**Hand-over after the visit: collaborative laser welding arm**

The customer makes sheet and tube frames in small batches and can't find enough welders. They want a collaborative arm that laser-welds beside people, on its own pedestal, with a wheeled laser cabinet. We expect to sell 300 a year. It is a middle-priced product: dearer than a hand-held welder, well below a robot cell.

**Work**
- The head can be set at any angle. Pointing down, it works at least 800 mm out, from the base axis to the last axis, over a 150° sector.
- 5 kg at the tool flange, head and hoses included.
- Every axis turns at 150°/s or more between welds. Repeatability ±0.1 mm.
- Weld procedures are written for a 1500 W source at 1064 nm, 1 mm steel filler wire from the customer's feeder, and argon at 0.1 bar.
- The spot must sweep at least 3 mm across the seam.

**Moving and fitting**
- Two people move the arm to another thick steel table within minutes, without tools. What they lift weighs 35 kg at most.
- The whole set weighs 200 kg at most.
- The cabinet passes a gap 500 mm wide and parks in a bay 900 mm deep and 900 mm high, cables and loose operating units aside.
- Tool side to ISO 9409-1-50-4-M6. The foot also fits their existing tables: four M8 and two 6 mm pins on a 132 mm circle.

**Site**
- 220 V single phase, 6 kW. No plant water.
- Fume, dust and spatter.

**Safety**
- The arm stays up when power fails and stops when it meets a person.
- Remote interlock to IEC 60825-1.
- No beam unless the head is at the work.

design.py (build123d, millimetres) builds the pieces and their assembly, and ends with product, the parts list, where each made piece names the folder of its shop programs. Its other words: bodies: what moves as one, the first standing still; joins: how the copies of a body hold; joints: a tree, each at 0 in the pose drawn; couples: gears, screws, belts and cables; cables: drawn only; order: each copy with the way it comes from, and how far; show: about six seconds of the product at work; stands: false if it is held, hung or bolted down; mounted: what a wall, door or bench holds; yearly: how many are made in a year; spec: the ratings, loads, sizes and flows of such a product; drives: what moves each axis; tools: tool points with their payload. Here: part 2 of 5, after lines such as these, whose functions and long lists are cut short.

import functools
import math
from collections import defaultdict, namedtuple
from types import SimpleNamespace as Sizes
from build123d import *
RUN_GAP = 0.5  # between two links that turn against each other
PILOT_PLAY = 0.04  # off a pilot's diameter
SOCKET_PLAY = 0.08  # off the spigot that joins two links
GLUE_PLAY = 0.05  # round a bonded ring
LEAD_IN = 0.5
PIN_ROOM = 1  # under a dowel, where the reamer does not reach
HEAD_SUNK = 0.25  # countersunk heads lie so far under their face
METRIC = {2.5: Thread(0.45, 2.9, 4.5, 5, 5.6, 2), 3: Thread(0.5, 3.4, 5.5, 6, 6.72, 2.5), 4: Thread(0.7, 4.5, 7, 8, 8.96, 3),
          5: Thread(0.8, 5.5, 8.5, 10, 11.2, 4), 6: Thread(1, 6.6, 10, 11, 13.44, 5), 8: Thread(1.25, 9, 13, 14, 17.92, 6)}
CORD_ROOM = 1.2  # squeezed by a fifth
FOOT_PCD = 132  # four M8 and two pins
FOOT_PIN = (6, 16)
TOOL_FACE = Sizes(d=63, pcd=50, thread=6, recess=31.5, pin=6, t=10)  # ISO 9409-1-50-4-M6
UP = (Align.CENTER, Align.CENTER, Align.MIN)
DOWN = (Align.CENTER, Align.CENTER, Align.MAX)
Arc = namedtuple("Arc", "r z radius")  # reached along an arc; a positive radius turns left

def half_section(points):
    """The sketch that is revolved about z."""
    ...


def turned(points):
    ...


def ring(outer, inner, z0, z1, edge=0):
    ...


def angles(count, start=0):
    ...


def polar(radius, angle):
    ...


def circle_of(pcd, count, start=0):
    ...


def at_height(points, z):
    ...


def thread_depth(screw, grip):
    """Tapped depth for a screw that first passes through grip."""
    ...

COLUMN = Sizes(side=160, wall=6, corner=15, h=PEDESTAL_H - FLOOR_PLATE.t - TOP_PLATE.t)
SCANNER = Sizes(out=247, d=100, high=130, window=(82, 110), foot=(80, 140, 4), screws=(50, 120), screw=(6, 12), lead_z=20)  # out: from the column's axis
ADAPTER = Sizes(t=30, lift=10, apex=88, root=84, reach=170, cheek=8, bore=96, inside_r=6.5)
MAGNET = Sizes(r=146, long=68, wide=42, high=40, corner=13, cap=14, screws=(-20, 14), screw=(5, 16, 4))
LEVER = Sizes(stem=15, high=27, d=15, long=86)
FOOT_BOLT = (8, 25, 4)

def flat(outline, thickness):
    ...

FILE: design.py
def make_column():
    c = COLUMN
    with BuildPart() as column:
        with BuildSketch():
            RectangleRounded(c.side, c.side, c.corner)
            RectangleRounded(c.side - 2 * c.wall, c.side - 2 * c.wall, c.corner - c.wall, mode=Mode.SUBTRACT)
        extrude(amount=c.h)
    return column.part


def make_scanner():
    """Its lead plugs in on either side."""
    k, r, (low, high) = SCANNER, SCANNER.d / 2, SCANNER.window
    with BuildPart() as scanner:
        with BuildSketch():
            RectangleRounded(*k.foot[:2], 8)
        extrude(amount=k.foot[2])
        with GridLocations(*k.screws, 2, 2):
            Hole(METRIC[k.screw[0]].clear / 2)
        add(turned([(0, 0), (r, 0), (r, low), (r - 7, low + 6), (r - 7, high - 6), (r, high), (r, k.high, 4), (0, k.high)]))
    return scanner.part


FORK_IN = MAGNET.wide / 2 + 0.05
FORK_OUT = MAGNET.wide / 2 + ADAPTER.cheek


def adapter_outline():
    a, floor = ADAPTER, MAGNET.r - MAGNET.long / 2 - 1
    arm = [(a.root, -FORK_OUT), (a.reach, -FORK_OUT), (a.reach, -FORK_IN), (floor, -FORK_IN), (floor, FORK_IN), (a.reach, FORK_IN), (a.reach, FORK_OUT), (a.root, FORK_OUT), polar(a.apex, 60)]
    with BuildSketch() as plate:
        Polygon(*[tuple(Vector(p).rotate(Axis.Z, turn))[:2] for turn in angles(3) for p in arm], align=None)
        inside = [math.hypot(a.root, FORK_OUT), math.hypot(floor, FORK_IN)]
        fillet([v for v in plate.vertices() if any(abs(math.hypot(v.X, v.Y) - r) < 0.01 for r in inside)], a.inside_r)
    return plate.sketch


def magnet_screw_places(half_width):
    """In the frame of one magnet, with z out of the cheek."""
    return [Pos(x, side * half_width, ADAPTER.lift + ADAPTER.t / 2) * Rot(-90 * side, 0, 0) for side in (1, -1) for x in MAGNET.screws]


def make_adapter():
    a = ADAPTER
    with BuildPart() as adapter:
        extrude(adapter_outline(), amount=a.t)
        Hole(a.bore / 2)
        with Locations(*circle_of(FOOT_PCD, 4, 45)):
            Hole(FOOT_BOLT[0] / 2)
        with Locations(*at_height(circle_of(FOOT_PCD, 2, 90), a.t)):
            Hole(FOOT_PIN[0] / 2, FOOT_PIN[1] / 2)
        with Locations(*[Rot(0, 0, turn) * Pos(MAGNET.r, 0, -a.lift) * place for turn in angles(3) for place in magnet_screw_places(FORK_OUT)]):
            Hole(METRIC[MAGNET.screw[0]].clear / 2, a.cheek + 0.5)
    return adapter.part


def make_magnet():
    m = MAGNET
    with BuildPart() as body:
        with BuildSketch():
            RectangleRounded(m.long, m.wide, m.corner - 3)
        extrude(amount=m.high)
        with Locations(*magnet_screw_places(m.wide / 2)):
            Hole(m.screw[0] / 2, 10)
    return body.part


def make_magnet_cap():
    m = MAGNET
    with BuildPart() as cap:
        with BuildSketch(Plane.XY.offset(m.high)):
            RectangleRounded(m.long, m.wide, m.corner - 3)
        extrude(amount=m.cap)
        fillet(cap.edges().group_by(Axis.Z)[-1], 2.5)
        Hole(5.05)
        with Locations(*[(side * (m.long / 2 - 12), 0, m.high + m.cap) for side in (-1, 1)]):
            Hole(3.5, 2.5)  # over its screws
    return cap.part


def make_magnet_lever():
    k, z = LEVER, MAGNET.high + MAGNET.cap
    with BuildPart() as lever:
        revolve(half_section([(0, MAGNET.high + 0.1), (5, MAGNET.high + 0.1), (5, z + 0.1), (k.stem / 2, z + 0.1), (k.stem / 2, z + k.high), (0, z + k.high)]), Axis.Z)
        with Locations(Pos(0, 0, z + k.high) * Rot(0, 90, 0)):
            Cylinder(11, k.stem + 1)
            Cylinder(4, k.stem + 5)  # the handle's pin
        with Locations(on_side(0, 0, z + 8)):
            Cylinder(2.5, k.stem + 3)  # the screw through the spindle
        with Locations(Pos(0, 0, z + k.high) * Rot(90, 0, 0)):
            add(turned([(0, -16), (k.d / 2 - 2, -16, 1), (k.d / 2 - 2, 18), (k.d / 2, 24), (k.d / 2, k.long, 2), (0, k.long)]))
    return lever.part


# ---------------------------------------------------------------- conduit holders, sold with their band clamps
CONDUIT_D = 29
HOLDER = Sizes(d=66, t=24, ball=44, stand=40, strap=14, strap_t=0.6)
UPPER_STRAP = (146, 155, 40)  # along the link, round it, swivel of the eye
FOREARM_STRAP = (118, 92, 0)


def make_strap(r0, r1):
    h, r = HOLDER, max(r0, r1) + HOLDER.strap_t
    with BuildPart() as strap:
        revolve(half_section([(r0, -h.strap / 2), (r0 + h.strap_t, -h.strap / 2), (r1 + h.strap_t, h.strap / 2), (r1, h.strap / 2)]), Axis.Z)
        with Locations((-r - 2, -13, 0), (-r - 2, 13, 0)):
            Cylinder(4.2, h.strap + 2)
            Cylinder(3.6, h.strap + 2, mode=Mode.SUBTRACT)
        with Locations(Pos(-r - 3, 4, 0) * Rot(90, 0, 0)):
            Cylinder(2, 48)
    return strap.part


def holder_eye(link_r, swivel):
    """The middle of the holder's eye, with z along the conduit."""
    return Pos(link_r + HOLDER.strap_t + HOLDER.stand, 0, 0) * Rot(swivel, 0, 0)


def make_holder(link_r, swivel):
    h, r = HOLDER, link_r + HOLDER.strap_t
    with BuildPart() as holder:
        with BuildSketch():
            Polygon((r - 8, -18), (r + 9, -18), (r + 9, 18), (r - 8, 18), align=None)
            Circle(r, mode=Mode.SUBTRACT)
        extrude(amount=h.t / 2 + 2, both=True)
        with BuildSketch(Plane(holder_eye(link_r, swivel))):
            Circle(h.d / 2)
            Polygon((6 - h.stand, -21), (-10, -31), (-10, 31), (6 - h.stand, 21), align=None)
        extrude(amount=h.t / 2, both=True)
        with Locations(holder_eye(link_r, swivel)):
            add(ring(h.ball, CONDUIT_D, -h.t / 2 - 5, h.t / 2 + 5, 3))
            Hole(CONDUIT_D / 2 + 1.5)
    return holder.part


# ---------------------------------------------------------------- welding head
# The head's z is the beam's axis, 0 at the tool face; y points back to the wrist.
HEAD_AT = (-3, -140)
BODY = Sizes(left=-20, right=47, front=-26, back=40, top=-68, bottom=-140, tower=20, tower_top=-24, tower_back=20, bevel=2.5, brow=-88, step=0.6)  # the front steps back under the tower's brow, and again beside it
FIBRE_X = 33
BEAM_BORE = 17
MIRROR = Sizes(z=-116, bore=24, floor=-12, seat=10, room=0.3, passage=15, screw=(4, 12), screw_y=30, key=6)  # the cartridge ends short of the back plate, so that a key can turn it
# The seam and the filler wire run along x. The wobble mirror turns about z, the axis of the beam that falls on it, so the spot sweeps along y,
# across the seam: 0.76 degrees each way give 4 mm behind the 150 mm lens.
WOBBLE = Sizes(motor=14, shaft=4, mirror=16, slot=(10, 1.6, 1.5), key_way=(5, 14), lead_y=7, lead_z=-149)
LENS = Sizes(d=20, rim=4, clear=16, index=1.45, thread=22, depth=6, tapped=7.5, o_ring=17, slot=(2, 1), sunk=0.5)
LENS_FACE = LENS.depth + CORD_ROOM  # each lens is pressed to its seat through an O-ring
LENS_SEAT = LENS_FACE + LENS.rim
FOCAL = {"Collimating lens": 75, "Focusing lens": 150}
FIBRE_END = 1  # 1.7 beyond the collimator's focus, which draws the spot up to where the wire meets the beam, 11 under the nozzle
FIBRE_WATER = Sizes(r=11, face=9.5, ports=(49, 62), swivel=25, jacket=(9, 2))  # at the plug's back; the jacket's outside and inside
FIBRE_LOCK_Z = 61  # a set screw in the collimator's collar locks the socket
WINDOW = Sizes(d=20, t=2, z=-8.6, ring=3.5, sunk=0.1, tapped=5.1, seals=(23, 20))  # z: its underside in the drawer; O-rings over and under the drawer
SEAL_GROOVE = Sizes(wide=2, deep=CORD_ROOM - 0.05, stretch=0.7)  # both open upward, and each ring is stretched 3% onto the inner flank
RAMP = Sizes(high=0.5, angle=30)  # on every edge that passes a drawer seal, which stands 0.35 proud
RAMP_RUN = RAMP.high / math.tan(math.radians(RAMP.angle))
PANEL = Sizes(wide=34, high=44, z=-57, t=1.5, corner=3)
WATER = Sizes(z=-80, y=16, x=16.5, bore=5, thread=6, link=4.2, plug=5, plug_depth=9)
CAMERA_THREAD = 20
BODY_SCREWS = [(-12, -78), (-12, -132), (24, -132), (26, -88)]  # x, z on the rear face
BODY_PINS = [(-13, -97), (FIBRE_X, -97)]
HEAD_PIN = (4, 10)  # a dowel and a diamond pin in each joint of the bracket bring the head back to its place
LENS_BLOCK = Sizes(wide=34, deep=44, bottom=-162, nose=28, end=-177, screw=(12, 18), gas_z=-170, thread=18, tapped=6.5, spigot=5,
                   holes=(4.5, -157), hole=(2.5, 5), port=(6, -145), port_screw=(2.5, 6))  # in front: two pin holes, and a port for a window sensor, closed by a screw
DRAWER = Sizes(wide=30, t=12, tail=15, face=3, face_high=20, screws=4, screw_z=-156)
NOZZLE_END = -248
TIP_END = -263
TIP = Sizes(thread=10, bore=7, mouth=5.4, step=-255)  # passes the beam with 4 mm of wobble
CLAMP = Sizes(left=-31, right=21, deep=30, top=-210, bottom=-230, bore=18, gap=0.8, screw=(3, 20), screw_in=5.5, screw_pitch=10, sunk=3.5)
WIRE_ROD = Sizes(x=-19, y=-9, d=6, top=-186, bottom=-252)
WIRE_BLOCK = Sizes(left=-31, right=-12, front=-16, back=9, top=-237, bottom=-252)
WIRE_GUIDE = Sizes(aim=(-5, -268), lean=42, d=6, start=15, collar=48, end=66, bore=3, threads=(4, 5), tapped=6.5)
WIRE_NOZZLE = Sizes(start=3, bore=1.2, stud=5)  # for 1 mm wire; it stands back so far that the nozzle tip unscrews past it
GUIDE_BUSH = Sizes(d=9, start=15)  # of glass-cloth laminate, for 180 C: it insulates guide and wire from the head, and takes the set screw
SENSE_TAG = Sizes(stud=(WIRE_GUIDE.threads[1],), lug=7, lug_t=0.8, barrel=7, barrel_d=3)  # under the liner's fitting
# The PTFE liner rises from its fitting in an arc, a straight that leans over the head, and a second arc into the conduit's slit.
LINER = Sizes(d=3, fitting=13, radius=120, lean=35, straight=140, back=55)  # 1 mm steel wire stays elastic down to a radius of 100, so it is not kinked at the guide
STAY = Sizes(along=55, nose=6, long=52, wide=10, t=8, eye=5.5, screws=(32, 46), screw=(3, 14))  # holds the liner's sweep, on the tower's back
LAMP_ARM = Sizes(long=40, wide=22, high=8, y=12, z=-99, post=24)
LAMP_STEM = 18
LAMP_BENDS = [(32, 90), (56, 80), (146, 65)]  # radius and turn of the gooseneck's arcs
ADAPTER_POST = Sizes(disc=9, d=34, end=-26, screws=9, pins=12.5, pin_depth=6)
HEAD_ARM = Sizes(wide=40, t=12, tail=18)
BACK_PLATE = Sizes(left=-22, right=40, t=12, bottom=-165, screws=6, pins=15, lead_hole=7, key_hole=8)
WOBBLE_SCREW_Z = BODY.bottom + WOBBLE.motor / 2
ARM_Z = ADAPTER_POST.end - HEAD_ARM.t
ARM_L = -HEAD_AT[1] - BODY.back - BACK_PLATE.t


def block(x0, x1, y0, y1, z0, z1):
    return Solid.make_box(x1 - x0, y1 - y0, z1 - z0, Plane((x0, y0, z0)))


def on_side(x, y, z):
    return Pos(x, y, z) * Rot(0, 90, 0)


def on_rear(x, y, z):
    return Pos(x, y, z) * Rot(-90, 0, 0)


def on_front(x, y, z):
    return Pos(x, y, z) * Rot(90, 0, 0)


def on_bottom(x, y, z):
    return Pos(x, y, z) * Rot(180, 0, 0)


def lens_block_screws():
    x, y = LENS_BLOCK.screw
    return [(i * x, k * y) for i in (-1, 1) for k in (-1, 1)]


def mirror_screws(dichroic, wobble):
    """So far from each cartridge's axis. A key through the back plate turns the dichroic mirror, which moves the pilot beam along x, and a blade
    from below the wobble mirror's case, which moves it along y, until it leaves the tip's middle; a set screw then holds each."""
    return [on_bottom(0, MIRROR.screw_y, MIRROR.z - dichroic), on_rear(FIBRE_X, wobble, WOBBLE_SCREW_Z)]


def panel_recess():
    with BuildSketch() as recess:
        RectangleRounded(PANEL.wide + 0.3, PANEL.high + 0.3, PANEL.corner + 0.15)
    return recess.sketch


def seal_groove_r(bore):
    return (bore + SEAL_GROOVE.stretch + SEAL_GROOVE.wide) / 2


def seal_groove(bore, z):
    """For an O-ring, in a face that looks up."""
    r, g = seal_groove_r(bore), SEAL_GROOVE
    return ring(2 * r + g.wide, 2 * r - g.wide, z - g.deep, z)


def ramped_mouth(d, z):
    """The lead-in round a bore, in a face that looks down."""
    return turned([(0, z), (d / 2 + RAMP_RUN, z), (d / 2, z + RAMP.high), (0, z + RAMP.high)])


def ramp_section(x, z, inward):
    """The lead-in along an edge of such a face."""
    return half_section([(x, z), (x + inward * RAMP_RUN, z), (x, z + RAMP.high)])


def make_head_body():
    b, m = BODY, MIRROR
    with BuildPart() as body:
        add(block(b.left, b.right, b.front, b.back, b.bottom, b.top))
        add(block(b.left, b.tower, b.front, b.tower_back, b.top, b.tower_top))
        chamfer(body.edges().group_by(Axis.Z)[-1].sort_by(Axis.Y)[0], b.bevel)
        add(block(b.left, b.right, b.front, b.front + b.step, b.bottom, b.brow), mode=Mode.SUBTRACT)
        add(block(b.tower, b.right, b.front, b.front + 2 * b.step, b.bottom, b.top), mode=Mode.SUBTRACT)
        extrude(ramp_section(b.left, b.bottom, 1), amount=b.back, both=True, mode=Mode.SUBTRACT)
        add(ramped_mouth(LENS.thread, b.bottom), mode=Mode.SUBTRACT)
        extrude(Plane(on_front(0, b.front, PANEL.z)) * panel_recess(), amount=-PANEL.t - 0.5, mode=Mode.SUBTRACT)
        with Locations((0, 0, b.tower_top)):
            Hole(BEAM_BORE / 2)
            Hole(CAMERA_THREAD / 2, 8)
        with Locations((FIBRE_X, 0, b.top)):
            Hole(BEAM_BORE / 2, b.top - b.bottom)
        with Locations(on_bottom(FIBRE_X, 0, b.bottom)):
            CounterSinkHole(m.bore / 2, m.bore / 2 + LEAD_IN, WOBBLE.motor, 90)
        with Locations((FIBRE_X, 0, b.top), on_bottom(0, 0, b.bottom)):
            Hole(LENS.d / 2 + 0.05, LENS_SEAT)
            Hole(LENS.thread / 2, LENS.tapped)
        with Locations(on_rear(0, b.back, m.z)):
            Hole(m.bore / 2 - 1, b.back - m.floor)
            Hole(m.bore / 2, b.back - m.seat)
        with Locations(*mirror_screws(0, 0)):
            Cylinder(m.screw[0] / 2, b.back, align=UP, mode=Mode.SUBTRACT)
        with Locations(on_rear(FIBRE_X, b.back, WOBBLE_SCREW_Z)):
            Hole(WOBBLE.key_way[0] / 2, WOBBLE.key_way[1])
        with Locations(*[STAY_AT * place for place in stay_screws(-STAY.t / 2)]):
            Hole(STAY.screw[0] / 2, thread_depth(STAY.screw, STAY.t))
        with Locations(on_side(b.right, 0, m.z)):
            Hole(m.passage / 2, b.right)
        with Locations(on_side(b.right, -WATER.y, WATER.z), on_side(b.right, WATER.y, WATER.z)):
            Hole(WATER.bore / 2, b.right - WATER.x + 2.5)
            Hole(WATER.thread / 2, 7)
        with Locations(on_rear(WATER.x, b.back, WATER.z)):
            Hole(WATER.link / 2, b.back + WATER.y)
            Hole(WATER.plug / 2, WATER.plug_depth)
        with Locations(*[on_rear(x, b.back, z) for x, z in BODY_SCREWS]):
            Hole(2.5, 10)
        with Locations(*[on_rear(x, b.back, z) for x, z in BODY_PINS]):
            Hole(HEAD_PIN[0] / 2, HEAD_PIN[1] / 2)
        with Locations(*[on_bottom(x, y, b.bottom) for x, y in lens_block_screws()]):
            Hole(1.5, 8)
        with Locations(on_side(b.right, LAMP_ARM.y + 6, LAMP_ARM.z)):
            Hole(2, 7)
    return body.part


def panel_outline():
    with BuildSketch() as panel:
        RectangleRounded(PANEL.wide, PANEL.high, PANEL.corner)
    return panel.sketch


def make_head_panel():
    return flat(panel_outline(), PANEL.t)


def make_camera():
    with BuildPart() as camera:
        add(ring(CAMERA_THREAD, 14, -6, 0))
        add(ring(26, 14, 0, 2))
        with BuildSketch(Plane.XY.offset(2)):
            RectangleRounded(27, 27, 2.5)
        extrude(amount=37)
        with Locations((4, 4, 39)):
            Cylinder(5.5, 22, align=UP)
        with Locations(*[on_front(x, -13.5, z) for x in (0, 4) for z in (7, 34)]):
            Hole(1.3, 0.6)  # screw heads
    return camera.part


def make_lens(focal):
    r, clear, crown = LENS.d / 2, LENS.clear / 2, focal * (LENS.index - 1)
    return turned([(0, 0), (r, 0), (r, LENS.rim), (clear, LENS.rim), Arc(0, LENS.rim + crown - math.sqrt(crown ** 2 - clear ** 2), crown)])


def make_window():
    return turned([(0, 0), (WINDOW.d / 2, 0), (WINDOW.d / 2, WINDOW.t), (0, WINDOW.t)])


def lens_ring_section():
    """It lies sunk, so that the drawer's seal passes clear of its slots."""
    long = LENS.depth - LENS.sunk
    return [(BEAM_BORE / 2, 0), (LENS.thread / 2, 0), (LENS.thread / 2, long, 0.6), (BEAM_BORE / 2, long)]


def window_ring_section():
    """Its nose presses the window onto an O-ring."""
    nose, long = WINDOW.d / 2 - 0.2, -WINDOW.z - WINDOW.t - WINDOW.sunk
    return [(BEAM_BORE / 2, 0), (LENS.thread / 2, 0), (LENS.thread / 2, WINDOW.ring, 0.6), (nose, WINDOW.ring), (nose, long), (BEAM_BORE / 2, long)]


def threaded_ring(section):
    with BuildPart() as part:
        revolve(half_section(section), Axis.Z)
        Box(LENS.thread + 2, *LENS.slot, align=UP, mode=Mode.SUBTRACT)  # for its key
    return part.part


def make_lens_ring():
    return threaded_ring(lens_ring_section())


def make_window_ring():
    return threaded_ring(window_ring_section())


def collimator_section():
    t = LENS.thread / 2
    return [(8.2, -LENS.depth), (t, -LENS.depth, 0.6), (t, -2), (t - 0.8, -2), (t - 0.8, 0), (12, 0), (12, 41), (12.8, 41), (12.8, 65, 0.5), (9, 65), (9, 57), (8.2, 57)]


FIBRE_LOCK = on_front(0, -12.8, FIBRE_LOCK_Z)


def make_collimator_tube():
    with BuildPart() as tube:
        revolve(half_section(collimator_section()), Axis.Z)
        with Locations(FIBRE_LOCK):
            Hole(1.5, 6)
    return tube.part


def make_fibre_socket():
    with BuildPart() as socket:
        revolve(half_section([(6, -6), (9, -6), (9, 0), (13.2, 0), (13.2, 11, 0.6), (11.5, 11), (11.5, 32, 1.5), (8, 34), (8, 11), (6, 11)]), Axis.Z)
        with Locations((0, 0, 14)), PolarLocations(12.7, 10, 18):
            Cylinder(2, 20, align=UP, mode=Mode.SUBTRACT)  # flutes of the locking sleeve
    return socket.part


def fibre_ports():
    """Out and in; the elbows are screwed in after the plug has passed the cabinet's wall."""
    return [on_side(FIBRE_WATER.face, 0, z) * Rot(0, 0, turn) for z, turn in zip(FIBRE_WATER.ports, (180 - FIBRE_WATER.swivel, FIBRE_WATER.swivel))]


def make_fibre_plug():
    w = FIBRE_WATER
    low, high = w.ports[0] - 6, w.ports[1] + 6
    with BuildPart() as plug:
        revolve(half_section([(0, FIBRE_END), (5.9, FIBRE_END), (5.9, 11), (7.9, 11), (7.9, 34), (10.5, 34), (10.5, low - 1, 0.6), (8, low - 1), (8, low), (w.r, low), (w.r, high, 0.6), (8, high), (8, 80, 1), (0, 80)]), Axis.Z)
        add(block(w.face, w.r, -w.r, w.r, low, high), mode=Mode.SUBTRACT)
        add(ring(*w.jacket, low + 3, high - 3), mode=Mode.SUBTRACT)
        with Locations(*fibre_ports()):
            Hole(WATER.thread / 2, 7.5)
    return plug.part


def make_wobble_mirror():
    """A flat limited-angle motor, with the mirror at 45 degrees on the end of its shaft; both are drawn as one"""
    w, foot, case = WOBBLE, BODY.bottom - MIRROR.z, (MIRROR.bore - PILOT_PLAY) / 2
    top, r = foot + w.motor, w.mirror / 2
    with BuildPart() as unit:
        revolve(half_section([(0, foot), (case, foot), (case, top, LEAD_IN), (w.shaft / 2, top), (w.shaft / 2, top + RUN_GAP), (r, top + RUN_GAP), (r, w.mirror), (0, w.mirror)]), Axis.Z)
        split(bisect_by=Plane(Rot(0, -45, 0)), keep=Keep.BOTTOM)
        with Locations((0, 0, foot)):
            Box(*w.slot, align=UP, mode=Mode.SUBTRACT)
    return unit.part


def make_dichroic_mirror():
    """A cartridge whose mirror has its coated face on the axis, at 45 degrees to the beam."""
    m, end = MIRROR, BODY.back - MIRROR.room
    with BuildPart() as unit:
        with Locations((0, 0, m.seat)):
            Cylinder((m.bore - PILOT_PLAY) / 2, end - m.seat, align=UP)
            Box(20, 2, m.seat + 10, align=(Align.CENTER, Align.MAX, Align.MAX), rotation=(0, 0, -45))
        with BuildSketch(Plane.XY.offset(end)):
            RegularPolygon(m.key / 2, 6, major_radius=False)
        extrude(amount=-m.key, mode=Mode.SUBTRACT)
    return unit.part


def make_port_plug():
    r = (MIRROR.passage - GLUE_PLAY) / 2
    return turned([(0, -1.5), (r, -1.5, 0.3), (r, 0), (10, 0), (10, 1.5, 0.6), (0, 1.5)])


def make_set_screw(d, length):
    with BuildPart() as screw:
        Cylinder(d / 2, length, align=DOWN)
        with BuildSketch():
            RegularPolygon(d / 4, 6, major_radius=False)
        extrude(amount=-d / 2, mode=Mode.SUBTRACT)
    return screw.part


def make_elbow_fitting():
    with BuildPart() as fitting:
        Cylinder(3, 5, align=DOWN)
        with BuildSketch():
            RegularPolygon(5, 6, major_radius=False)
        extrude(amount=5)
        Cylinder(4.4, 14, align=UP)
        with Locations(Pos(0, 0, 11) * Rot(0, -90, 0)):
            add(turned([(0, -4), (5, -4, 2), (5, 13), (3.6, 13), (3.6, 14), (5, 14), (5, 15.5), (0, 15.5)]))
        with Locations((0, 0, 12.8)):
            Cylinder(1.7, 18, align=DOWN, mode=Mode.SUBTRACT)
        with Locations((0, 0, 11)):
            Cylinder(1.6, 16, align=UP, rotation=(0, -90, 0), mode=Mode.SUBTRACT)
    return fitting.part


def drawer_slot():
    k, d = LENS_BLOCK, DRAWER
    with BuildSketch(Plane.XY.offset(BODY.bottom)) as slot:
        with Locations((d.tail + 0.2, 0)):
            RectangleRounded(k.wide / 2 + d.tail + 6, d.wide + 0.2, 3.5, align=(Align.MAX, Align.CENTER))
    return slot.sketch


SENSOR_PORT = on_front(LENS_BLOCK.port[0], -LENS_BLOCK.deep / 2, LENS_BLOCK.port[1])
DRAWER_TOP = BODY.bottom - 0.05
SLOT_FLOOR = DRAWER_TOP - DRAWER.t - 0.05


def lens_block_holes():
    x, z = LENS_BLOCK.holes
    return [on_front(side * x, -LENS_BLOCK.deep / 2, z) for side in (-1, 1)]


def make_lens_block():
    k, d, top = LENS_BLOCK, DRAWER, BODY.bottom
    with BuildPart() as part:
        add(block(-k.wide / 2, k.wide / 2, -k.deep / 2, k.deep / 2, k.bottom, top))
        add(block(-k.nose / 2, k.nose / 2, -k.nose / 2, k.nose / 2, k.end, k.bottom))
        extrude(drawer_slot(), amount=SLOT_FLOOR - top, mode=Mode.SUBTRACT)
        add(seal_groove(WINDOW.seals[1], SLOT_FLOOR), mode=Mode.SUBTRACT)
        with Locations(on_bottom(0, 0, k.end)):
            Hole(BEAM_BORE / 2)
            Hole(k.thread / 2, k.tapped)
        with Locations(*[on_bottom(x, y, k.bottom) for x, y in lens_block_screws()]):
            CounterBoreHole(METRIC[3].clear / 2, METRIC[3].counterbore / 2, 3.5)
        with Locations(on_side(k.nose / 2, 0, k.gas_z + 2)):
            Hole(WATER.thread / 2, k.nose / 2)
        with Locations(*[Pos(-k.wide / 2, y, d.screw_z) * Rot(0, -90, 0) for y in (-d.screws, d.screws)]):
            Hole(1.25, 6)
        with Locations(*lens_block_holes()):
            Hole(k.hole[0] / 2, k.hole[1])
        with Locations(SENSOR_PORT):
            CounterSinkHole(k.port_screw[0] / 2, METRIC[k.port_screw[0]].sunk_head / 2 + HEAD_SUNK, (k.deep - d.wide) / 2, 90)
    return part.part


def drawer_outline():
    k, d = LENS_BLOCK, DRAWER
    with BuildSketch() as tray:
        with Locations((d.tail, 0)):
            Rectangle(k.wide / 2 + d.face + d.tail, d.wide, align=(Align.MAX, Align.CENTER))
        fillet(tray.vertices().group_by(Axis.X)[-1], 4)
    return tray.sketch


def make_drawer():
    """It carries the upper seal out with it; its nose and bore are ramped to ride over the lower one, which stays in the slot's floor."""
    k, d, top = LENS_BLOCK, DRAWER, DRAWER_TOP
    with BuildPart() as drawer:
        extrude(Pos(0, 0, top) * drawer_outline(), amount=-d.t)
        add(block(-k.wide / 2 - d.face, -k.wide / 2, -d.wide / 2, d.wide / 2, top - d.face_high, top))
        with Locations((0, 0, top)):
            CounterBoreHole(BEAM_BORE / 2, WINDOW.d / 2 + 0.05, CORD_ROOM - WINDOW.z, d.t)
            Hole(LENS.thread / 2, WINDOW.tapped)
        add(seal_groove(WINDOW.seals[0], top), mode=Mode.SUBTRACT)
        extrude(ramp_section(d.tail, top - d.t, -1), amount=d.wide, both=True, mode=Mode.SUBTRACT)
        add(ramped_mouth(BEAM_BORE, top - d.t), mode=Mode.SUBTRACT)
        with Locations(*[on_side(-k.wide / 2, y, d.screw_z) for y in (-d.screws, d.screws)]):
            Hole(METRIC[2.5].clear / 2, d.face)
    return drawer.part


def nozzle_section():
    z, t = LENS_BLOCK.end, LENS_BLOCK.thread / 2
    seat, tip = (CLAMP.bore - PILOT_PLAY) / 2, TIP.thread / 2
    return [(tip, NOZZLE_END), (6.5, NOZZLE_END), (seat, CLAMP.bottom - 2), (seat, CLAMP.top), (9.8, CLAMP.top), (11.5, z), (t - 0.8, z), (t - 0.8, z + 1.5), (t, z + 1.5), (t, z + LENS_BLOCK.spigot, 0.6),
            (6, z + LENS_BLOCK.spigot), (6, CLAMP.bottom + 2), (tip - 0.5, CLAMP.bottom + 1.1), (tip - 0.5, NOZZLE_END + 7), (tip, NOZZLE_END + 7)]


def make_nozzle_tube():
    return turned(nozzle_section())


def tip_section():
    t, z = TIP.thread / 2, NOZZLE_END
    return [(TIP.mouth / 2, TIP_END), (3.5, TIP_END), (6, z - 2), (6, z), (t - 0.7, z), (t - 0.7, z + 1.5), (t, z + 1.5), (t, z + 6, 0.6), (TIP.bore / 2, z + 6), (TIP.bore / 2, TIP.step), (TIP.mouth / 2, TIP.step - 0.3)]


def make_nozzle_tip():
    return turned(tip_section())


CLAMP_MID = (CLAMP.top + CLAMP.bottom) / 2
GUIDE = Pos(WIRE_GUIDE.aim[0], 0, WIRE_GUIDE.aim[1]) * Rot(0, -WIRE_GUIDE.lean, 0)
GUIDE_SCREW = (GUIDE * Pos(0, 0, 30)).position
WIRE_BLOCK_MID = (WIRE_BLOCK.top + WIRE_BLOCK.bottom) / 2
LINER_FITTING_AT = GUIDE * Pos(0, 0, WIRE_GUIDE.end + SENSE_TAG.lug_t)
LINER_SWEEP = WIRE_GUIDE.lean + LINER.lean
LINER_Y = BODY.tower_back + STAY.t / 2


def liner_arc(turn):
    """Along z, and toward x if turn is positive."""
    radius = math.copysign(LINER.radius, turn)
    return Pos(radius, 0, 0) * Rot(0, turn, 0) * Pos(-radius, 0, 0)


def liner_sweep(share):
    """Frame and heading on the first arc, which also eases back from the beam's plane to the stay's."""
    frame = LINER_FITTING_AT * Pos(0, LINER_Y * (1 - math.cos(math.pi * share)) / 2, LINER.fitting) * liner_arc(LINER_SWEEP * share)
    return frame, (0, LINER_Y * math.pi * math.sin(math.pi * share) / (2 * LINER.radius * math.radians(LINER_SWEEP)), 1)


def liner_stations():
    top = liner_sweep(1)[0] * Pos(0, 0, LINER.straight)
    return [*[liner_sweep(k / 5) for k in range(6)], *[(top * liner_arc(-LINER.back * k / 3), (0, 0, 1)) for k in range(4)]]


STAY_AT = liner_sweep(1)[0] * Pos(0, 0, STAY.along)


def stay_screws(y):
    return [on_rear(x, y, 0) for x in STAY.screws]


def make_liner_stay():
    k = STAY
    with BuildPart() as stay:
        add(block(-k.nose, k.long, -k.t / 2, k.t / 2, -k.wide / 2, k.wide / 2))
        with Locations((0, 0, k.wide / 2), on_bottom(0, 0, -k.wide / 2)):
            CounterSinkHole(k.eye / 2, k.eye / 2 + 0.3, k.wide, 90)
        with Locations(*stay_screws(k.t / 2)):
            Hole(METRIC[k.screw[0]].clear / 2)
    return stay.part


def clamp_outline(side):
    """The front half (-1) or the cap behind it (1)."""
    c = CLAMP
    with BuildSketch(Plane.XY.offset(c.bottom)) as outline:
        with Locations(((c.left + c.right) / 2, 0)):
            RectangleRounded(c.right - c.left, c.deep, 2)
        Circle(c.bore / 2, mode=Mode.SUBTRACT)
        with Locations((0, side * (c.gap + c.deep) / 2)):
            Rectangle(-3 * c.left, c.deep, mode=Mode.INTERSECT)
    return outline.sketch


def clamp_screws(y):
    c = CLAMP
    return [on_front(x, y, CLAMP_MID + k * c.screw_pitch / 2) for x in (c.left + c.screw_in, c.right - c.screw_in) for k in (-1, 1)]


def make_wire_clamp():
    c, rod, m = CLAMP, WIRE_ROD, METRIC[CLAMP.screw[0]]
    with BuildPart() as clamp:
        extrude(clamp_outline(-1), amount=c.top - c.bottom)
        with Locations((rod.x, rod.y, c.top)):
            Hole(rod.d / 2)
        with Locations(*clamp_screws(-c.deep / 2)):
            CounterBoreHole(m.clear / 2, m.counterbore / 2, c.sunk)
        with Locations(Pos(c.left, rod.y, CLAMP_MID) * Rot(0, -90, 0)):
            Hole(2, rod.x - c.left)
    return clamp.part


def make_wire_clamp_cap():
    c = CLAMP
    with BuildPart() as cap:
        extrude(clamp_outline(1), amount=c.top - c.bottom)
        with Locations(*clamp_screws(c.gap / 2)):
            Hole(c.screw[0] / 2, thread_depth(c.screw, (c.deep + c.gap) / 2 - c.sunk))
    return cap.part


def wire_rod_section():
    r = (WIRE_ROD.d - PILOT_PLAY) / 2
    return [(0, WIRE_ROD.bottom), (r, WIRE_ROD.bottom, LEAD_IN), (r, WIRE_ROD.top, LEAD_IN), (0, WIRE_ROD.top)]


def make_wire_rod():
    return turned(wire_rod_section())

def make_wire_block():
    b, rod = WIRE_BLOCK, WIRE_ROD
    with BuildPart() as part:
        add(block(b.left, b.right, b.front, b.back, b.bottom, b.top))
        with Locations((rod.x, rod.y, b.top)):
            Hole(rod.d / 2)
        with Locations(GUIDE):
            Cylinder(GUIDE_BUSH.d / 2, WIRE_GUIDE.end, align=UP, mode=Mode.SUBTRACT)
        with Locations(on_front(rod.x, b.front, WIRE_BLOCK_MID)):
            Hole(1.5, rod.y - b.front)
        with Locations(on_rear(GUIDE_SCREW.X, b.back, GUIDE_SCREW.Z)):
            Hole(1.5, b.back)
    return part.part


def wire_guide_section():
    g = WIRE_GUIDE
    r, bore, nose, tail = (g.d - PILOT_PLAY) / 2, g.bore / 2, g.threads[0] / 2, g.threads[1] / 2
    return [(nose, g.start), (r, g.start), (r, g.collar), (4.5, g.collar), (4.5, g.end, LEAD_IN), (tail, g.end), (tail, g.end - g.tapped), (bore, g.end - g.tapped), (bore, g.start + g.tapped), (nose, g.start + g.tapped)]


def make_wire_guide():
    return turned(wire_guide_section())


def guide_bush_section():
    r, bore, start, end = (GUIDE_BUSH.d - SOCKET_PLAY) / 2, (WIRE_GUIDE.d + GLUE_PLAY) / 2, GUIDE_BUSH.start, WIRE_GUIDE.collar
    return [(bore, start), (r, start, 0.3), (r, end), (bore, end)]


def make_guide_bush():
    return turned(guide_bush_section())


def make_wire_nozzle():
    g, n = WIRE_GUIDE, WIRE_NOZZLE
    stud, end = g.threads[0] / 2, g.start + n.stud
    return turned([(n.bore / 2, n.start), (1.2, n.start), (2.9, g.start - 3), (2.9, g.start), (stud, g.start), (stud, end), (g.bore / 2, end), (n.bore / 2, end - 3)])


def make_liner_fitting():
    with BuildPart() as fitting:
        Cylinder(WIRE_GUIDE.threads[1] / 2, WIRE_NOZZLE.stud, align=DOWN)
        with BuildSketch():
            RegularPolygon(4, 6, major_radius=False)
        extrude(amount=5)
        add(turned([(0, 0), (3.8, 0), (3.8, LINER.fitting - 3), (2.6, LINER.fitting - 3), (2.6, LINER.fitting - 1.5), (3.8, LINER.fitting - 1.5), (3.8, LINER.fitting), (0, LINER.fitting)]))
        Hole(LINER.d / 2 + 0.05)
    return fitting.part


def make_lamp_arm():
    a = LAMP_ARM
    with BuildPart() as arm:
        add(block(0, a.long, -a.wide / 2, a.wide / 2, -a.high / 2, a.high / 2))
        with Locations(on_side(a.long, 6, 0)):
            Hole(METRIC[4].clear / 2)
        with Locations((a.post, -4, a.high / 2)):
            Hole(3)
    return arm.part


def lamp_arcs():
    """Start, middle and end of each arc of the gooseneck."""
    here, heading = Vector(0, LAMP_STEM), 90
    for radius, turn in LAMP_BENDS:
        centre = here + Vector(*polar(radius, heading - 90))
        arc = [centre + Vector(*polar(radius, heading + 90 - turn * k / 2)) for k in range(3)]
        yield [(p.X, p.Y) for p in arc]
        here, heading = arc[-1], heading - turn


def make_lamp():
    with BuildPart() as lamp:
        with BuildLine(Plane.XZ) as neck:
            for start, middle, end in lamp_arcs():
                ThreePointArc(start, middle, end)
        with BuildSketch(Plane.XY.offset(LAMP_STEM)):
            Circle(3.3)
        sweep(path=neck.line)
        add(turned([(0, -7), (3, -7), (3, 0), (5, 0), (5, LAMP_STEM - 3), (4, LAMP_STEM + 1), (0, LAMP_STEM + 1)]))
        with Locations(Pos(end[0], 0, end[1]) * Rot(0, sum(turn for _, turn in LAMP_BENDS), 0)):
            add(turned([(0, -3), (4.8, -3), Arc(10.5, 22, 70), Arc(8.5, 44, 120), (7, 44), (7, 42), (0, 42)]))
    return lamp.part


def head_adapter_section():
    a, f = ADAPTER_POST, TOOL_FACE
    return [(0, a.end), (a.d / 2, a.end, LEAD_IN), (a.d / 2, -a.disc), (f.d / 2 - 1, -a.disc, LEAD_IN), (f.d / 2 - 1, 0), ((f.recess - PILOT_PLAY) / 2, 0), ((f.recess - PILOT_PLAY) / 2, 4, LEAD_IN), (0, 4)]


def make_head_adapter():
    a, f = ADAPTER_POST, TOOL_FACE
    with BuildPart() as adapter:
        revolve(half_section(head_adapter_section()), Axis.Z)
        with Locations(*circle_of(f.pcd, 4, 45)):
            Hole(METRIC[f.thread].clear / 2, a.disc)
        with Locations((0, f.pcd / 2)):
            Hole(f.pin / 2, a.pin_depth)
        with Locations(on_bottom(0, -a.screws, a.end), on_bottom(0, a.screws, a.end)):
            Hole(3, 12)
        with Locations(on_bottom(-a.pins, 0, a.end), on_bottom(a.pins, 0, a.end)):
            Hole(HEAD_PIN[0] / 2, HEAD_PIN[1] / 2)
    return adapter.part


def make_head_arm():
    a = HEAD_ARM
    with BuildPart() as arm:
        add(block(-a.wide / 2, a.wide / 2, -ARM_L, a.tail, 0, a.t))
        with Locations((0, -ADAPTER_POST.screws, a.t), (0, ADAPTER_POST.screws, a.t)):
            Hole(METRIC[6].clear / 2)
        with Locations(*[on_front(x, -ARM_L, a.t / 2) for x in (-BACK_PLATE.screws, BACK_PLATE.screws)]):
            Hole(2.5, 12)
        with Locations((-ADAPTER_POST.pins, 0, a.t), (ADAPTER_POST.pins, 0, a.t)):
            Hole(HEAD_PIN[0] / 2)
        with Locations(*[on_front(x, -ARM_L, a.t / 2) for x in (-BACK_PLATE.pins, BACK_PLATE.pins)]):
            Hole(HEAD_PIN[0] / 2, HEAD_PIN[1] / 2 + PIN_ROOM)
    return arm.part


def on_arm_end(half):
    """x and z of a pair of screws or pins, on the back plate."""
    return [(x - HEAD_AT[0], ARM_Z + HEAD_ARM.t / 2) for x in (-half, half)]


def make_back_plate():
    p, y = BACK_PLATE, BODY.back
    with BuildPart() as plate:
        add(block(p.left, p.right, y, y + p.t, p.bottom, ADAPTER_POST.end))
        with Locations(*[on_rear(x, y + p.t, z) for x, z in BODY_SCREWS]):
            Hole(METRIC[5].clear / 2)
        with Locations(*[on_front(x, y, z) for x, z in on_arm_end(p.screws)]):
            CounterBoreHole(METRIC[5].clear / 2, METRIC[5].counterbore / 2, 5.5)
        with Locations(*[on_rear(x, y + p.t, z) for x, z in BODY_PINS + on_arm_end(p.pins)]):
            Hole(HEAD_PIN[0] / 2)
        with Locations(on_rear(0, y + p.t, MIRROR.z)):
            Hole(p.key_hole / 2)
        with Locations(on_rear(FIBRE_X, y + p.t, WOBBLE_SCREW_Z)):
            Hole(WOBBLE.key_way[0] / 2)
        with Locations(on_rear(FIBRE_X, y + p.t, WOBBLE.lead_z)):
            Hole(p.lead_hole / 2)
    return plate.part


# ---------------------------------------------------------------- laser cabinet
# Its origin is on the floor under the middle of the door; y runs back.
CABINET_AT = (-656, -272)
CABINET_TURN = -5.3
CABINET = Sizes(wide=410, long=745, floor=80, door_top=662, seam=720, top=786, t=1.5, lid_r=34, slope=39, skirt=135)
SHEET_R = 1.5  # inside radius of a brake bend
RAIL = Sizes(z=693, bevel=7, flange=14)  # between side and lid; the side's top edge is bent in to meet its flange
BUZZER = Sizes(at=(164, 608), pcd=28, count=6, hole=2.5)  # sound holes in the right side
PAN = Sizes(t=3, front=18)
CONSOLE_SHEET = Sizes(t=2, frame=12)  # carries the handles
POST = Sizes(wide=20, deep=15, wall=1.5, screws=(40, 263, 486), pilot=3.2)  # screws and pilot holes
SHELF = Sizes(z=470, lip=20, front=130, back=20)
VENTS = Sizes(y=80, pitch=89, groups=7, z=160, rise=12.6, rows=6, long=54, short=10, gap=8, wide=4.5)
DOOR = Sizes(wide=382, curl=20, flange=37, studs=(100, 30), stud=4, lock=(160, 623), lock_d=19, cam=35)
CATCH = Sizes(z=560, long=44, body=24, high=13, foot=3, screws=34, screw=(2.9, 9.5), pilot=2.3)  # 20 N each keep the unlocked door upright, which leans with 1.1 N
SCREEN = Sizes(wide=158, high=108, at=(0, 92), cut=(138, 88), screws=(148, 98), screw=(3, 5, 4))
CONSOLE_PARTS = {"Stop button": (-121, 57, 22), "Key switch": (-117, 128, 16), "Push button": (117, 60, 16), "Push button ": (117, 132, 16)}  # x, up the slope, hole
HANDLE = Sizes(d=16, x=173, ends=(24, 158), high=42, bend=26, screw=(6, 12, 2))
CASTOR = Sizes(x=162, ys=(66, 670), wheel=52, trail=24, swivel=25, stem=(12, 20))
LASER = Sizes(wide=360, long=480, high=110, y=400, feet=(150, 200))
CHILLER = Sizes(wide=360, long=480, high=330, y=372, feet=(140, 200))
CONTROLLER = Sizes(wide=260, long=70, high=200, y=85, feet=(100, 20))
AIR_OUTLET = Sizes(z=255, wide=300, high=290, slot=(54, 9), pitch=(59, 12), count=(5, 23))  # in the rear panel
AIR_INLET = Sizes(slot=(72, 10), pitch=(80, 15), count=(3, 28))  # under the chiller's open base
# 0.27 m3/s of air take 4.8 kW away at a rise of 15 K: in through 0.082 m2 of floor slots and louvres, out through 0.054 m2, for 56 Pa in all.
CHILLER_AIR = Sizes(base=(240, 420), side=(60, 150), wall=2, chamber=160, fan=270, hub=90, spoke=8)  # the side intakes face the louvres
HOSE_PORTS = Sizes(source=(-45, -5), source_d=16, optics=(140, 154), optics_d=6, long=20, collar=3, chiller_z=390, laser_z=530)  # push-in, out and back
# The chiller's tank reaches back beside and over its duct. Filler, level glass and drain stand through the rear panel, which comes off past them.
TANK = Sizes(x=-165, wide=30, bottom=105, top=438, header=(70, 180))
FILLER = Sizes(x=-145, wide=48, out=28, z=(402, 420), neck=32, pitch=2, threaded=8, bore=26, cap=38, high=13, room=2)
LEVEL_GLASS = Sizes(z=330, long=110, wide=16, t=6)
DRAIN = Sizes(z=120, across=15, long=30, tail=(9, 16), bore=6, hole=26, stud=(12, 10))
BREAKER = Sizes(at=(-60, 600), size=(38, 60, 50), window=(32, 26), screws=42, screw=(3, 6, 2), poles=18, ends=40)
EARTH = Sizes(stud=(5, 12), lug=9, lug_t=1, barrel=11, barrel_d=5.6, shelf=[(-190, 655), (-190, 680), (-190, 705)], rear=(-150, 520), pan=(-150, 100), door=(-150, 29.5))
MAINS_PLUG = Sizes(at=(-40, 110), d=62, long=160)  # on the floor under the cabinet
CONDUIT_GLAND = Sizes(y=640, z=735, d=25, lanes=6)  # five lines pass it, on that radius
REAR_HOLES = {"mains": (-140, 600, 20), "monitor": (110, 600, 12), "pendant": (115, 440, 16), "tablet": (80, 440, 12), "arm": (30, 440, 20), "gas": (30, 600, 14),  # x, z, thread
              "interlock": (150, 660, 16), "feeder": (70, 660, 16), "work lead": (-10, 660, 16),
              "rear scanner": (-25, 440, 16), "front scanner": (-62, 440, 16)}
REAR_SOCKETS = {"interlock": "6 poles: remote interlock on two channels (IEC 60825-1) and warning lamp, 24 V", "feeder": "4 poles: wire feeder's start and speed, 24 V", "work lead": "2 poles: work lead, 24 V"}
CONSOLE_L = (CABINET.top - CABINET.door_top - 2) / math.sin(math.radians(CABINET.slope))
CONSOLE = Pos(0, 0, CABINET.door_top + 2) * Rot(CABINET.slope, 0, 0)  # its underside, with y up the slope
SIDE_X = CABINET.wide / 2
SKIRT_LEAN = 12
PAN_X = SIDE_X - CABINET.t
POST_X = PAN_X - POST.wide / 2
POST_LIFT = 1
LOCK_GRIP = CABINET.t + POST.deep
PANEL_NUT_T = 3
SWITCH_DEPTH = 32
POST_L = CABINET.door_top - CABINET.skirt - POST_LIFT


def slope_y(z):
    """Where the console's underside passes the height z."""
    return (z - CABINET.door_top - 2) / math.tan(math.radians(CABINET.slope))


def folded(path, t, radius):
    """The section of a sheet: path is its outer face, which turns left at each bend."""
    with BuildLine() as outer:
        FilletPolyline(*path, radius=radius + t)
    ways = [(Vector(b) - Vector(a)).normalized() for a, b in zip(path, path[1:])]
    lefts = [Vector(-w.Y, w.X) for w in ways]
    shifts = [lefts[0], *[(a + b) / (1 + a.dot(b)) for a, b in zip(lefts, lefts[1:])], lefts[-1]]
    inside = [Vector(p) + shift * t for p, shift in zip(path, shifts)]
    with BuildSketch() as section:
        with BuildLine():
            add(outer.line)
            FilletPolyline(*inside, radius=radius)
            Line(path[0], inside[0])
            Line(path[-1], inside[-1])
        make_face()
    return section.sketch


def side_path():
    c = CABINET
    return [(SIDE_X - (c.skirt - c.floor) * math.tan(math.radians(SKIRT_LEAN)), c.floor), (SIDE_X, c.skirt), (SIDE_X, RAIL.z - RAIL.bevel), (SIDE_X - RAIL.bevel, RAIL.z)]


def vent_slots():
    v = VENTS
    return [(v.y + k * v.pitch + start + long / 2, v.z + row * v.rise, long) for k in range(v.groups) for row in range(v.rows) for start, long in ((0, v.long), (v.long + v.gap, v.short))]


BEVEL_START = RAIL.z - RAIL.bevel - (SHEET_R + CABINET.t) * math.tan(math.radians(45 / 2))
RAIL_START = RAIL.z + SHEET_R + CABINET.t  # where its bend ends


def side_front():
    """The side's edge under the console, as y and z; the bevel begins behind it."""
    return [(0, CABINET.door_top + 2), (slope_y(BEVEL_START), BEVEL_START), (slope_y(RAIL_START), BEVEL_START)]


def buzzer_holes():
    y, z = BUZZER.at
    return [(y + u, z + v) for u, v in [(0, 0), *circle_of(BUZZER.pcd, BUZZER.count, 90)]]


@functools.cache
def side_panel():
    c = CABINET
    with BuildPart() as side:
        extrude(Plane.XZ * folded(side_path(), c.t, SHEET_R), amount=c.long, dir=(0, 1, 0))
        with BuildSketch(Plane.YZ.offset(SIDE_X)):
            Polygon(*side_front(), (slope_y(RAIL_START), c.seam), (0, c.seam), align=None)
            for y, z, long in vent_slots():
                with Locations((y, z)):
                    SlotOverall(long, VENTS.wide)
        extrude(amount=-2 * RAIL.bevel, mode=Mode.SUBTRACT)
    return side.part


def make_right_side():
    with BuildPart() as side:
        add(side_panel())
        with Locations(*[on_side(SIDE_X, y, z) for y, z in buzzer_holes()]):
            Hole(BUZZER.hole / 2, CABINET.t)
    return side.part


def make_left_side():
    return mirror(side_panel(), Plane.YZ)


def make_right_rail():
    c, front = CABINET, slope_y(RAIL_START)
    with BuildPart() as rail:
        extrude(Plane.XZ.offset(-front) * folded([(SIDE_X - RAIL.flange, RAIL.z), (SIDE_X, RAIL.z), (SIDE_X, c.seam)], c.t, SHEET_R), amount=c.long - front, dir=(0, 1, 0))
        split(bisect_by=Plane(CONSOLE), keep=Keep.BOTTOM)
    return rail.part


def make_left_rail():
    return mirror(make_right_rail(), Plane.YZ)


def make_lid():
    c = CABINET
    with BuildLine(Plane.XZ.offset(-c.long)) as section:
        FilletPolyline((SIDE_X, c.seam), (SIDE_X, c.top), (-SIDE_X, c.top), (-SIDE_X, c.seam), radius=c.lid_r)
    skin = [Face.extrude(e, (0, -c.long, 0)).split(Plane(CONSOLE), keep=Keep.BOTTOM) for e in section.edges()]
    with BuildPart() as lid:
        for face in skin:
            outward = face.normal_at().dot(face.center() - Vector(0, face.center().Y, c.floor)) > 0
            add(Solid.thicken(face, -c.t if outward else c.t))
        with Locations(on_side(SIDE_X, CONDUIT_GLAND.y, CONDUIT_GLAND.z)):
            Hole(CONDUIT_GLAND.d / 2 + 0.15, c.t)
    return lid.part


def screen_screws():
    return [(i * SCREEN.screws[0] / 2, k * SCREEN.screws[1] / 2) for i in (-1, 1) for k in (-1, 1)]


def console_outline():
    c = CABINET
    with BuildSketch() as plate:
        Rectangle(c.wide, CONSOLE_L, align=(Align.CENTER, Align.MIN))
        fillet(plate.vertices().group_by(Axis.Y)[-1], c.lid_r)
        with Locations(SCREEN.at):
            Rectangle(*SCREEN.cut, mode=Mode.SUBTRACT)
            with Locations(*screen_screws()):
                Circle(METRIC[SCREEN.screw[0]].clear / 2, mode=Mode.SUBTRACT)
        for x, y, d in CONSOLE_PARTS.values():
            with Locations((x, y)):
                Circle(d / 2 + 0.15, mode=Mode.SUBTRACT)
        with Locations(*[(side * HANDLE.x, y) for side in (-1, 1) for y in HANDLE.ends]):
            Circle(METRIC[6].clear / 2, mode=Mode.SUBTRACT)
    return plate.sketch


def make_console():
    return flat(console_outline(), CONSOLE_SHEET.t)


def console_frame_outline():
    c, wide = CABINET, CONSOLE_SHEET.frame
    with BuildSketch() as frame:
        for inset, mode in ((0, Mode.ADD), (wide, Mode.SUBTRACT)):
            RectangleRounded(c.wide - 2 * inset, 2 * (CONSOLE_L - inset), c.lid_r - inset, mode=mode)
        Rectangle(c.wide, CONSOLE_L, align=(Align.CENTER, Align.MIN), mode=Mode.INTERSECT)
    return frame.sketch


def make_console_frame():
    return flat(console_frame_outline(), CONSOLE_SHEET.t)


def make_post(rear):
    """Corner posts of the frame; they take the screws of the rear panel or of the door's catches."""
    p = POST
    with BuildPart() as post:
        with BuildSketch():
            Rectangle(p.wide, p.deep)
            Rectangle(p.wide - 2 * p.wall, p.deep - 2 * p.wall, mode=Mode.SUBTRACT)
        extrude(amount=POST_L)
        with Locations(*(post_holes() if rear else catch_screws(0))):
            Hole((p.pilot if rear else CATCH.pilot) / 2, p.wall + 1)
    return post.part


def post_holes():
    return [on_rear(0, POST.deep / 2, z) for z in POST.screws]


CATCH_AT = Pos(-POST.wide / 2, 0, CATCH.z - CABINET.skirt - POST_LIFT) * Rot(0, -90, 0)  # on a door post's inner face


def catch_screws(lift):
    return [CATCH_AT * Pos(k * CATCH.screws / 2, 0, lift) for k in (-1, 1)]


def make_catch():
    k = CATCH
    with BuildPart() as catch:
        with BuildSketch():
            RectangleRounded(k.long, POST.deep, 2)
        extrude(amount=k.foot)
        Box(k.body, POST.deep, k.high, align=UP)
        with GridLocations(k.screws, 0, 2, 1):
            Hole(k.screw[0] / 2 + 0.2)
    return catch.part


def rear_screws():
    return [(side * POST_X, CABINET.skirt + POST_LIFT + z) for side in (-1, 1) for z in POST.screws]


def make_tapping_screw(d, length):
    return turned([(0, -length), (0.1 * d, -length), (d / 2, 0.8 * d - length), (d / 2, 0), (0.95 * d, 0), (0.95 * d, 0.83 * d, d / 3), (0, 0.83 * d)])


def breaker_screws():
    return [(0, k * BREAKER.screws / 2) for k in (-1, 1)]


def make_breaker():
    b = BREAKER
    with BuildPart() as breaker:
        Box(*b.size, align=DOWN)
        Box(b.window[0] - 1, b.window[1] - 1, 3, align=UP)
        Box(b.window[0] - 6, 6, 14, align=UP)
        with Locations(*breaker_screws()):
            Hole(b.screw[0] / 2, b.screw[1])
    return breaker.part


def make_ring_terminal(e):
    with BuildPart() as terminal:
        with BuildSketch():
            with Locations((e.lug / 2, 0)):
                SlotCenterToCenter(e.lug, 2 * e.stud[0] - 1)
            Circle(e.stud[0] / 2 + 0.15, mode=Mode.SUBTRACT)
        extrude(amount=e.lug_t)
        with Locations((e.lug, 0, 0)):
            Cylinder(e.barrel_d / 2, e.barrel, align=UP)
    return terminal.part


def make_mains_plug():
    r, long = MAINS_PLUG.d / 2, MAINS_PLUG.long
    return turned([(0, 0), (14, 0), (16, 30), (r, 55), (r, long - 46), (r - 3, long - 46), (r - 3, long), (r - 6, long), (r - 6, long - 40), (0, long - 40)])


def rear_outline():
    c = CABINET
    foot = side_path()[0][0]
    with BuildSketch() as plate:
        Polygon((-foot, c.floor), (foot, c.floor), (SIDE_X, c.skirt), (SIDE_X, c.top), (-SIDE_X, c.top), (-SIDE_X, c.skirt), align=None)
        fillet(plate.vertices().group_by(Axis.Y)[-1], c.lid_r)
        for x, z, d in REAR_HOLES.values():
            with Locations((x, z)):
                Circle(d / 2 + 0.15, mode=Mode.SUBTRACT)
        with Locations((0, AIR_OUTLET.z)), GridLocations(*AIR_OUTLET.pitch, *AIR_OUTLET.count):
            SlotOverall(*AIR_OUTLET.slot, mode=Mode.SUBTRACT)
        with Locations((FILLER.x, FILLER.z[0] - FILLER.room)):
            RectangleRounded(FILLER.wide + 2 * FILLER.room, FILLER.z[1] - FILLER.z[0] + FILLER.high + 2 * FILLER.room, FILLER.room, align=(Align.CENTER, Align.MIN), mode=Mode.SUBTRACT)
        with Locations((TANK.x, LEVEL_GLASS.z)):
            SlotOverall(LEVEL_GLASS.long + 2 * FILLER.room, LEVEL_GLASS.wide + 2 * FILLER.room, rotation=90, mode=Mode.SUBTRACT)
        with Locations((TANK.x, DRAIN.z)):
            Circle(DRAIN.hole / 2, mode=Mode.SUBTRACT)
        with Locations(BREAKER.at):
            RectangleRounded(*BREAKER.window, 1, mode=Mode.SUBTRACT)
            with Locations(*breaker_screws()):
                Circle(METRIC[BREAKER.screw[0]].clear / 2, mode=Mode.SUBTRACT)
        with Locations(EARTH.rear):
            Circle(EARTH.stud[0] / 2, mode=Mode.SUBTRACT)
        with Locations(*rear_screws()):
            Circle(METRIC[4].clear / 2, mode=Mode.SUBTRACT)
    return plate.sketch


def make_rear_panel():
    return flat(rear_outline(), CABINET.t)


def castor_holes():
    return [(side * CASTOR.x, y) for side in (-1, 1) for y in CASTOR.ys]


def feet(unit):
    return [(i * unit.feet[0], unit.y + k * unit.feet[1]) for i in (-1, 1) for k in (-1, 1)]


def door_studs():
    return [(side * DOOR.studs[0], DOOR.studs[1]) for side in (-1, 1)]


def make_stud(d, length):
    return turned([(0, 0), (d / 2, 0), (d / 2, length, 0.45), (0, length)])


def pan_outline():
    c = CABINET
    half = side_path()[0][0] - c.t - 0.1
    with BuildSketch() as plate:
        with Locations((0, PAN.front)):
            Rectangle(2 * half, c.long - PAN.front, align=(Align.CENTER, Align.MIN))
        with Locations(*castor_holes()):
            Circle(CASTOR.stem[0] / 2 + 0.25, mode=Mode.SUBTRACT)
        with Locations(*feet(CHILLER), *feet(CONTROLLER)):
            Circle(METRIC[6].clear / 2, mode=Mode.SUBTRACT)
        with Locations((0, CHILLER.y)), GridLocations(*AIR_INLET.pitch, *AIR_INLET.count):
            SlotOverall(*AIR_INLET.slot, mode=Mode.SUBTRACT)
        with Locations(EARTH.pan):
            Circle(EARTH.stud[0] / 2, mode=Mode.SUBTRACT)
        with Locations(*door_studs()):
            Circle(DOOR.stud / 2, mode=Mode.SUBTRACT)
    return plate.sketch


def make_floor_pan():
    return flat(pan_outline(), PAN.t)


def shelf_path():
    return [(-PAN_X, SHELF.z + SHELF.lip), (-PAN_X, SHELF.z), (PAN_X, SHELF.z), (PAN_X, SHELF.z + SHELF.lip)]


def make_shelf():
    c = CABINET
    with BuildPart() as shelf:
        extrude(Plane.XZ.offset(-SHELF.front) * folded(shelf_path(), c.t, SHEET_R), amount=c.long - SHELF.front - SHELF.back, dir=(0, 1, 0))
        with Locations(*at_height(feet(LASER), SHELF.z + c.t)):
            Hole(METRIC[6].clear / 2)
        with Locations(*at_height(EARTH.shelf, SHELF.z + c.t)):
            Hole(EARTH.stud[0] / 2, c.t)
    return shelf.part


def door_path():
    c = CABINET
    return [(0, c.door_top), (0, c.floor + PAN.t), (DOOR.flange, c.floor + PAN.t)]


def make_door():
    c = CABINET
    with BuildPart() as door:
        extrude(Plane.YZ * folded(door_path(), c.t, DOOR.curl), amount=DOOR.wide / 2, both=True)
        with Locations(*[on_front(side * DOOR.lock[0], 0, DOOR.lock[1]) for side in (-1, 1)]):
            Hole(DOOR.lock_d / 2 + 0.15, c.t)
        with Locations(*at_height(door_studs(), c.floor + PAN.t)):
            Hole(DOOR.stud / 2 + 0.4, c.t)
        with Locations((*EARTH.door, c.floor + PAN.t)):
            Hole(EARTH.stud[0] / 2, c.t)
    return door.part


def make_handle():
    h = HANDLE
    with BuildPart() as handle:
        with BuildLine(Plane.YZ) as path:
            FilletPolyline((h.ends[0], 0), (h.ends[0], h.high), (h.ends[1], h.high), (h.ends[1], 0), radius=h.bend)
        with BuildSketch():
            with Locations((0, h.ends[0])):
                Circle(h.d / 2)
        sweep(path=path.line)
        with Locations(*[on_bottom(0, y, 0) for y in h.ends]):
            Hole(h.screw[0] / 2, h.screw[1])
    return handle.part


def make_castor():
    k, h = CASTOR, CABINET.floor
    fork = Rot(0, 0, k.swivel)
    with BuildPart() as castor:
        with BuildSketch(Plane(fork * Rot(0, 90, 0) * Rot(0, 0, 90))):
            Polygon((20, h - 14), (-k.trail - 14, h - 14), (-k.trail - 10, k.wheel / 2 - 6), (-k.trail + 8, k.wheel / 2 - 6), align=None)
        extrude(amount=19, both=True)
        add(fork * block(-16, 16, -60, 30, 0, h - 20), mode=Mode.SUBTRACT)
        with Locations(fork * on_side(0, -k.trail, k.wheel / 2)):
            add(ring(k.wheel, 6, -13, 13, 4))
            Cylinder(4, 46)
        with Locations(fork * Pos(0, -k.trail - 16, h - 19) * Rot(20, 0, 0)):
            Box(30, 22, 3)  # brake pedal
        with Locations((0, 0, h - 16)):
            Cylinder(22, 16, align=UP)
            Cylinder(k.stem[0] / 2, 16 + k.stem[1], align=UP)
    return castor.part


def make_lock():
    with BuildPart() as lock:
        add(turned([(0, -LOCK_GRIP), (DOOR.lock_d / 2, -LOCK_GRIP), (DOOR.lock_d / 2, 0), (11.5, 0), (11.5, 4, 1.5), (6, 4), (6, 1), (0, 1)]))
        Box(5, 5, 4, align=UP)
    return lock.part


def make_lock_cam():
    """Turned behind the door post."""
    with BuildPart() as cam:
        with BuildSketch(Plane.XY.offset(-LOCK_GRIP)):
            with Locations((DOOR.cam / 2 - 4, 0)):
                SlotOverall(DOOR.cam + 8, 16)
        extrude(amount=-3)
    return cam.part


def make_panel_nut(d):
    with BuildPart() as nut:
        with BuildSketch():
            RegularPolygon(d / 2 + 2, 6, major_radius=False)
            Circle(d / 2, mode=Mode.SUBTRACT)
        extrude(amount=PANEL_NUT_T)
    return nut.part


def make_button(hole, head, high, mushroom=False):
    r = hole / 2
    top = [(r + 2, 0), (r + 2, 6), (r - 2, 6), (r - 2, high - 9), (head / 2, high - 9), (head / 2, high, 3), (0, high)] if mushroom else [(head / 2, 0), (head / 2, high, 1.5), (head / 2 - 3, high), (0, high + 0.5)]
    return turned([(0, -SWITCH_DEPTH), (r - 1, -SWITCH_DEPTH), (r - 1, -8), (r, -8), (r, 0), *top])


def make_gland(hole, head, high, bore):
    r = hole / 2
    return turned([(bore / 2, -8), (r, -8), (r, 0), (head / 2, 0), (head / 2, high, 1), (bore / 2, high)])


def make_conduit_gland():
    """It opens at its slit and closes round the fibre, whose plug passes the hole in the lid and the nut."""
    with BuildPart() as gland:
        add(make_gland(CONDUIT_GLAND.d, 32, 10, 20))
        Box(0.2, 20, 30, align=(Align.CENTER, Align.MIN, Align.CENTER), mode=Mode.SUBTRACT)
    return gland.part


def make_key_switch():
    with BuildPart() as switch:
        add(make_button(CONSOLE_PARTS["Key switch"][2], 22, 12))
        Box(2, 16, 34, align=UP)
    return switch.part


def make_screen():
    k = SCREEN
    with BuildPart() as screen:
        with BuildSketch():
            RectangleRounded(k.wide, k.high, 3)
        extrude(amount=6)
        with Locations((0, 3, 6)):
            Box(k.wide - 34, k.high - 34, 1, mode=Mode.SUBTRACT)
            with GridLocations(0, k.high - 28, 1, 2):
                Box(k.wide, 0.8, 0.8, mode=Mode.SUBTRACT)  # seams of the bezel
        Box(k.cut[0] - 0.6, k.cut[1] - 0.6, 28, align=DOWN)
        with Locations(*screen_screws()):
            Hole(k.screw[0] / 2, k.screw[1])
    return screen.part


def make_unit(unit):
    """A closed case with four tapped feet."""
    with BuildPart() as case:
        with BuildSketch():
            with Locations((0, unit.y)):
                RectangleRounded(unit.wide, unit.long, 6)
        extrude(amount=unit.high)
        with Locations(*[on_bottom(x, y, 0) for x, y in feet(unit)]):
            Hole(3, 14)
    return case.part


CHILLER_Z = CABINET.floor + PAN.t
CHILLER_FRONT = CHILLER.y - CHILLER.long / 2
CHILLER_END = CABINET.long - 2  # of its duct and tank
LASER_Z = SHELF.z + CABINET.t
LASER_FRONT = LASER.y - LASER.long / 2
FILLER_AT = Pos(FILLER.x, CABINET.long + FILLER.out, FILLER.z[1] - CHILLER_Z)  # on the chiller
DRAIN_AT = on_rear(TANK.x, CHILLER_END, DRAIN.z - CHILLER_Z)


def hose_port(d):
    return ring(d + 2 * HOSE_PORTS.collar, d, 0, HOSE_PORTS.long)


def make_laser():
    p = HOSE_PORTS
    with BuildPart() as laser:
        add(make_unit(LASER))
        with Locations(*[on_front(x, LASER_FRONT, p.laser_z - LASER_Z) for x in p.source]):
            add(hose_port(p.source_d))
    return laser.part


def make_chiller():
    """Air comes in through its open base and both sides; its fan blows through a duct that ends at the rear panel."""
    a, k, p, t, f = AIR_OUTLET, CHILLER_AIR, HOSE_PORTS, TANK, FILLER
    z, back, left = a.z - CHILLER_Z, CHILLER.y + CHILLER.long / 2, t.x - t.wide / 2
    duct = lambda y0, y1, wall: block(wall - a.wide / 2, a.wide / 2 - wall, y0, y1, z + wall - a.high / 2, z - wall + a.high / 2)
    with BuildPart() as chiller:
        add(make_unit(CHILLER))
        add(duct(back, CHILLER_END, 0))
        add(block(left, left + t.wide, CHILLER.y, CHILLER_END, t.bottom - CHILLER_Z, CHILLER.high))
        add(block(left, left + t.header[0], CHILLER_END - t.header[1], CHILLER_END, z + a.high / 2, t.top - CHILLER_Z))
        with BuildSketch(Plane(FILLER_AT)):
            with Locations((0, -f.out)):
                SlotCenterToCenter(2 * f.out, f.wide, rotation=90)
        extrude(amount=f.z[0] - f.z[1])
        with Locations(DRAIN_AT):
            Hole(DRAIN.stud[0] / 2, DRAIN.stud[1])
        with Locations(FILLER_AT):
            Cylinder(f.neck / 2, f.high - k.wall, align=UP)
            Hole(f.bore / 2, f.z[1] - f.z[0] - k.wall)
        add([duct(back, CHILLER_END, k.wall), duct(back - k.chamber, back - k.wall, k.wall)], mode=Mode.SUBTRACT)
        with Locations((0, CHILLER.y, 0)):
            Box(*k.base, k.side[1], align=UP, mode=Mode.SUBTRACT)
        with Locations((0, CHILLER.y, k.side[0])):
            Box(CHILLER.wide, k.base[1], k.side[1] - k.side[0], align=UP, mode=Mode.SUBTRACT)
        with BuildSketch(Plane(on_rear(0, back, z))):
            Circle(k.fan / 2)
            Circle(k.hub / 2, mode=Mode.SUBTRACT)
            with PolarLocations(k.fan / 4, 4, 45):
                Rectangle(k.fan / 2, k.spoke, mode=Mode.SUBTRACT)
        extrude(amount=-k.wall, mode=Mode.SUBTRACT)
        for ports, d in ((p.source, p.source_d), (p.optics, p.optics_d)):
            with Locations(*[on_front(x, CHILLER_FRONT, p.chiller_z - CHILLER_Z) for x in ports]):
                add(hose_port(d))
    return chiller.part


def make_filler_cap():
    f, roof = FILLER, FILLER.high - CHILLER_AIR.wall
    with BuildPart() as cap:
        revolve(half_section([(f.neck / 2, 1), (f.cap / 2, 1), (f.cap / 2, f.high, 1), (0, f.high), (0, roof), (f.neck / 2, roof)]), Axis.Z)
        with PolarLocations(f.cap / 2 + 1, 12):
            Cylinder(2, f.high, align=UP, mode=Mode.SUBTRACT)
        Hole(0.5)  # the tank breathes here
    return cap.part


def make_level_glass():
    return flat(SlotOverall(LEVEL_GLASS.long, LEVEL_GLASS.wide, rotation=90), LEVEL_GLASS.t)
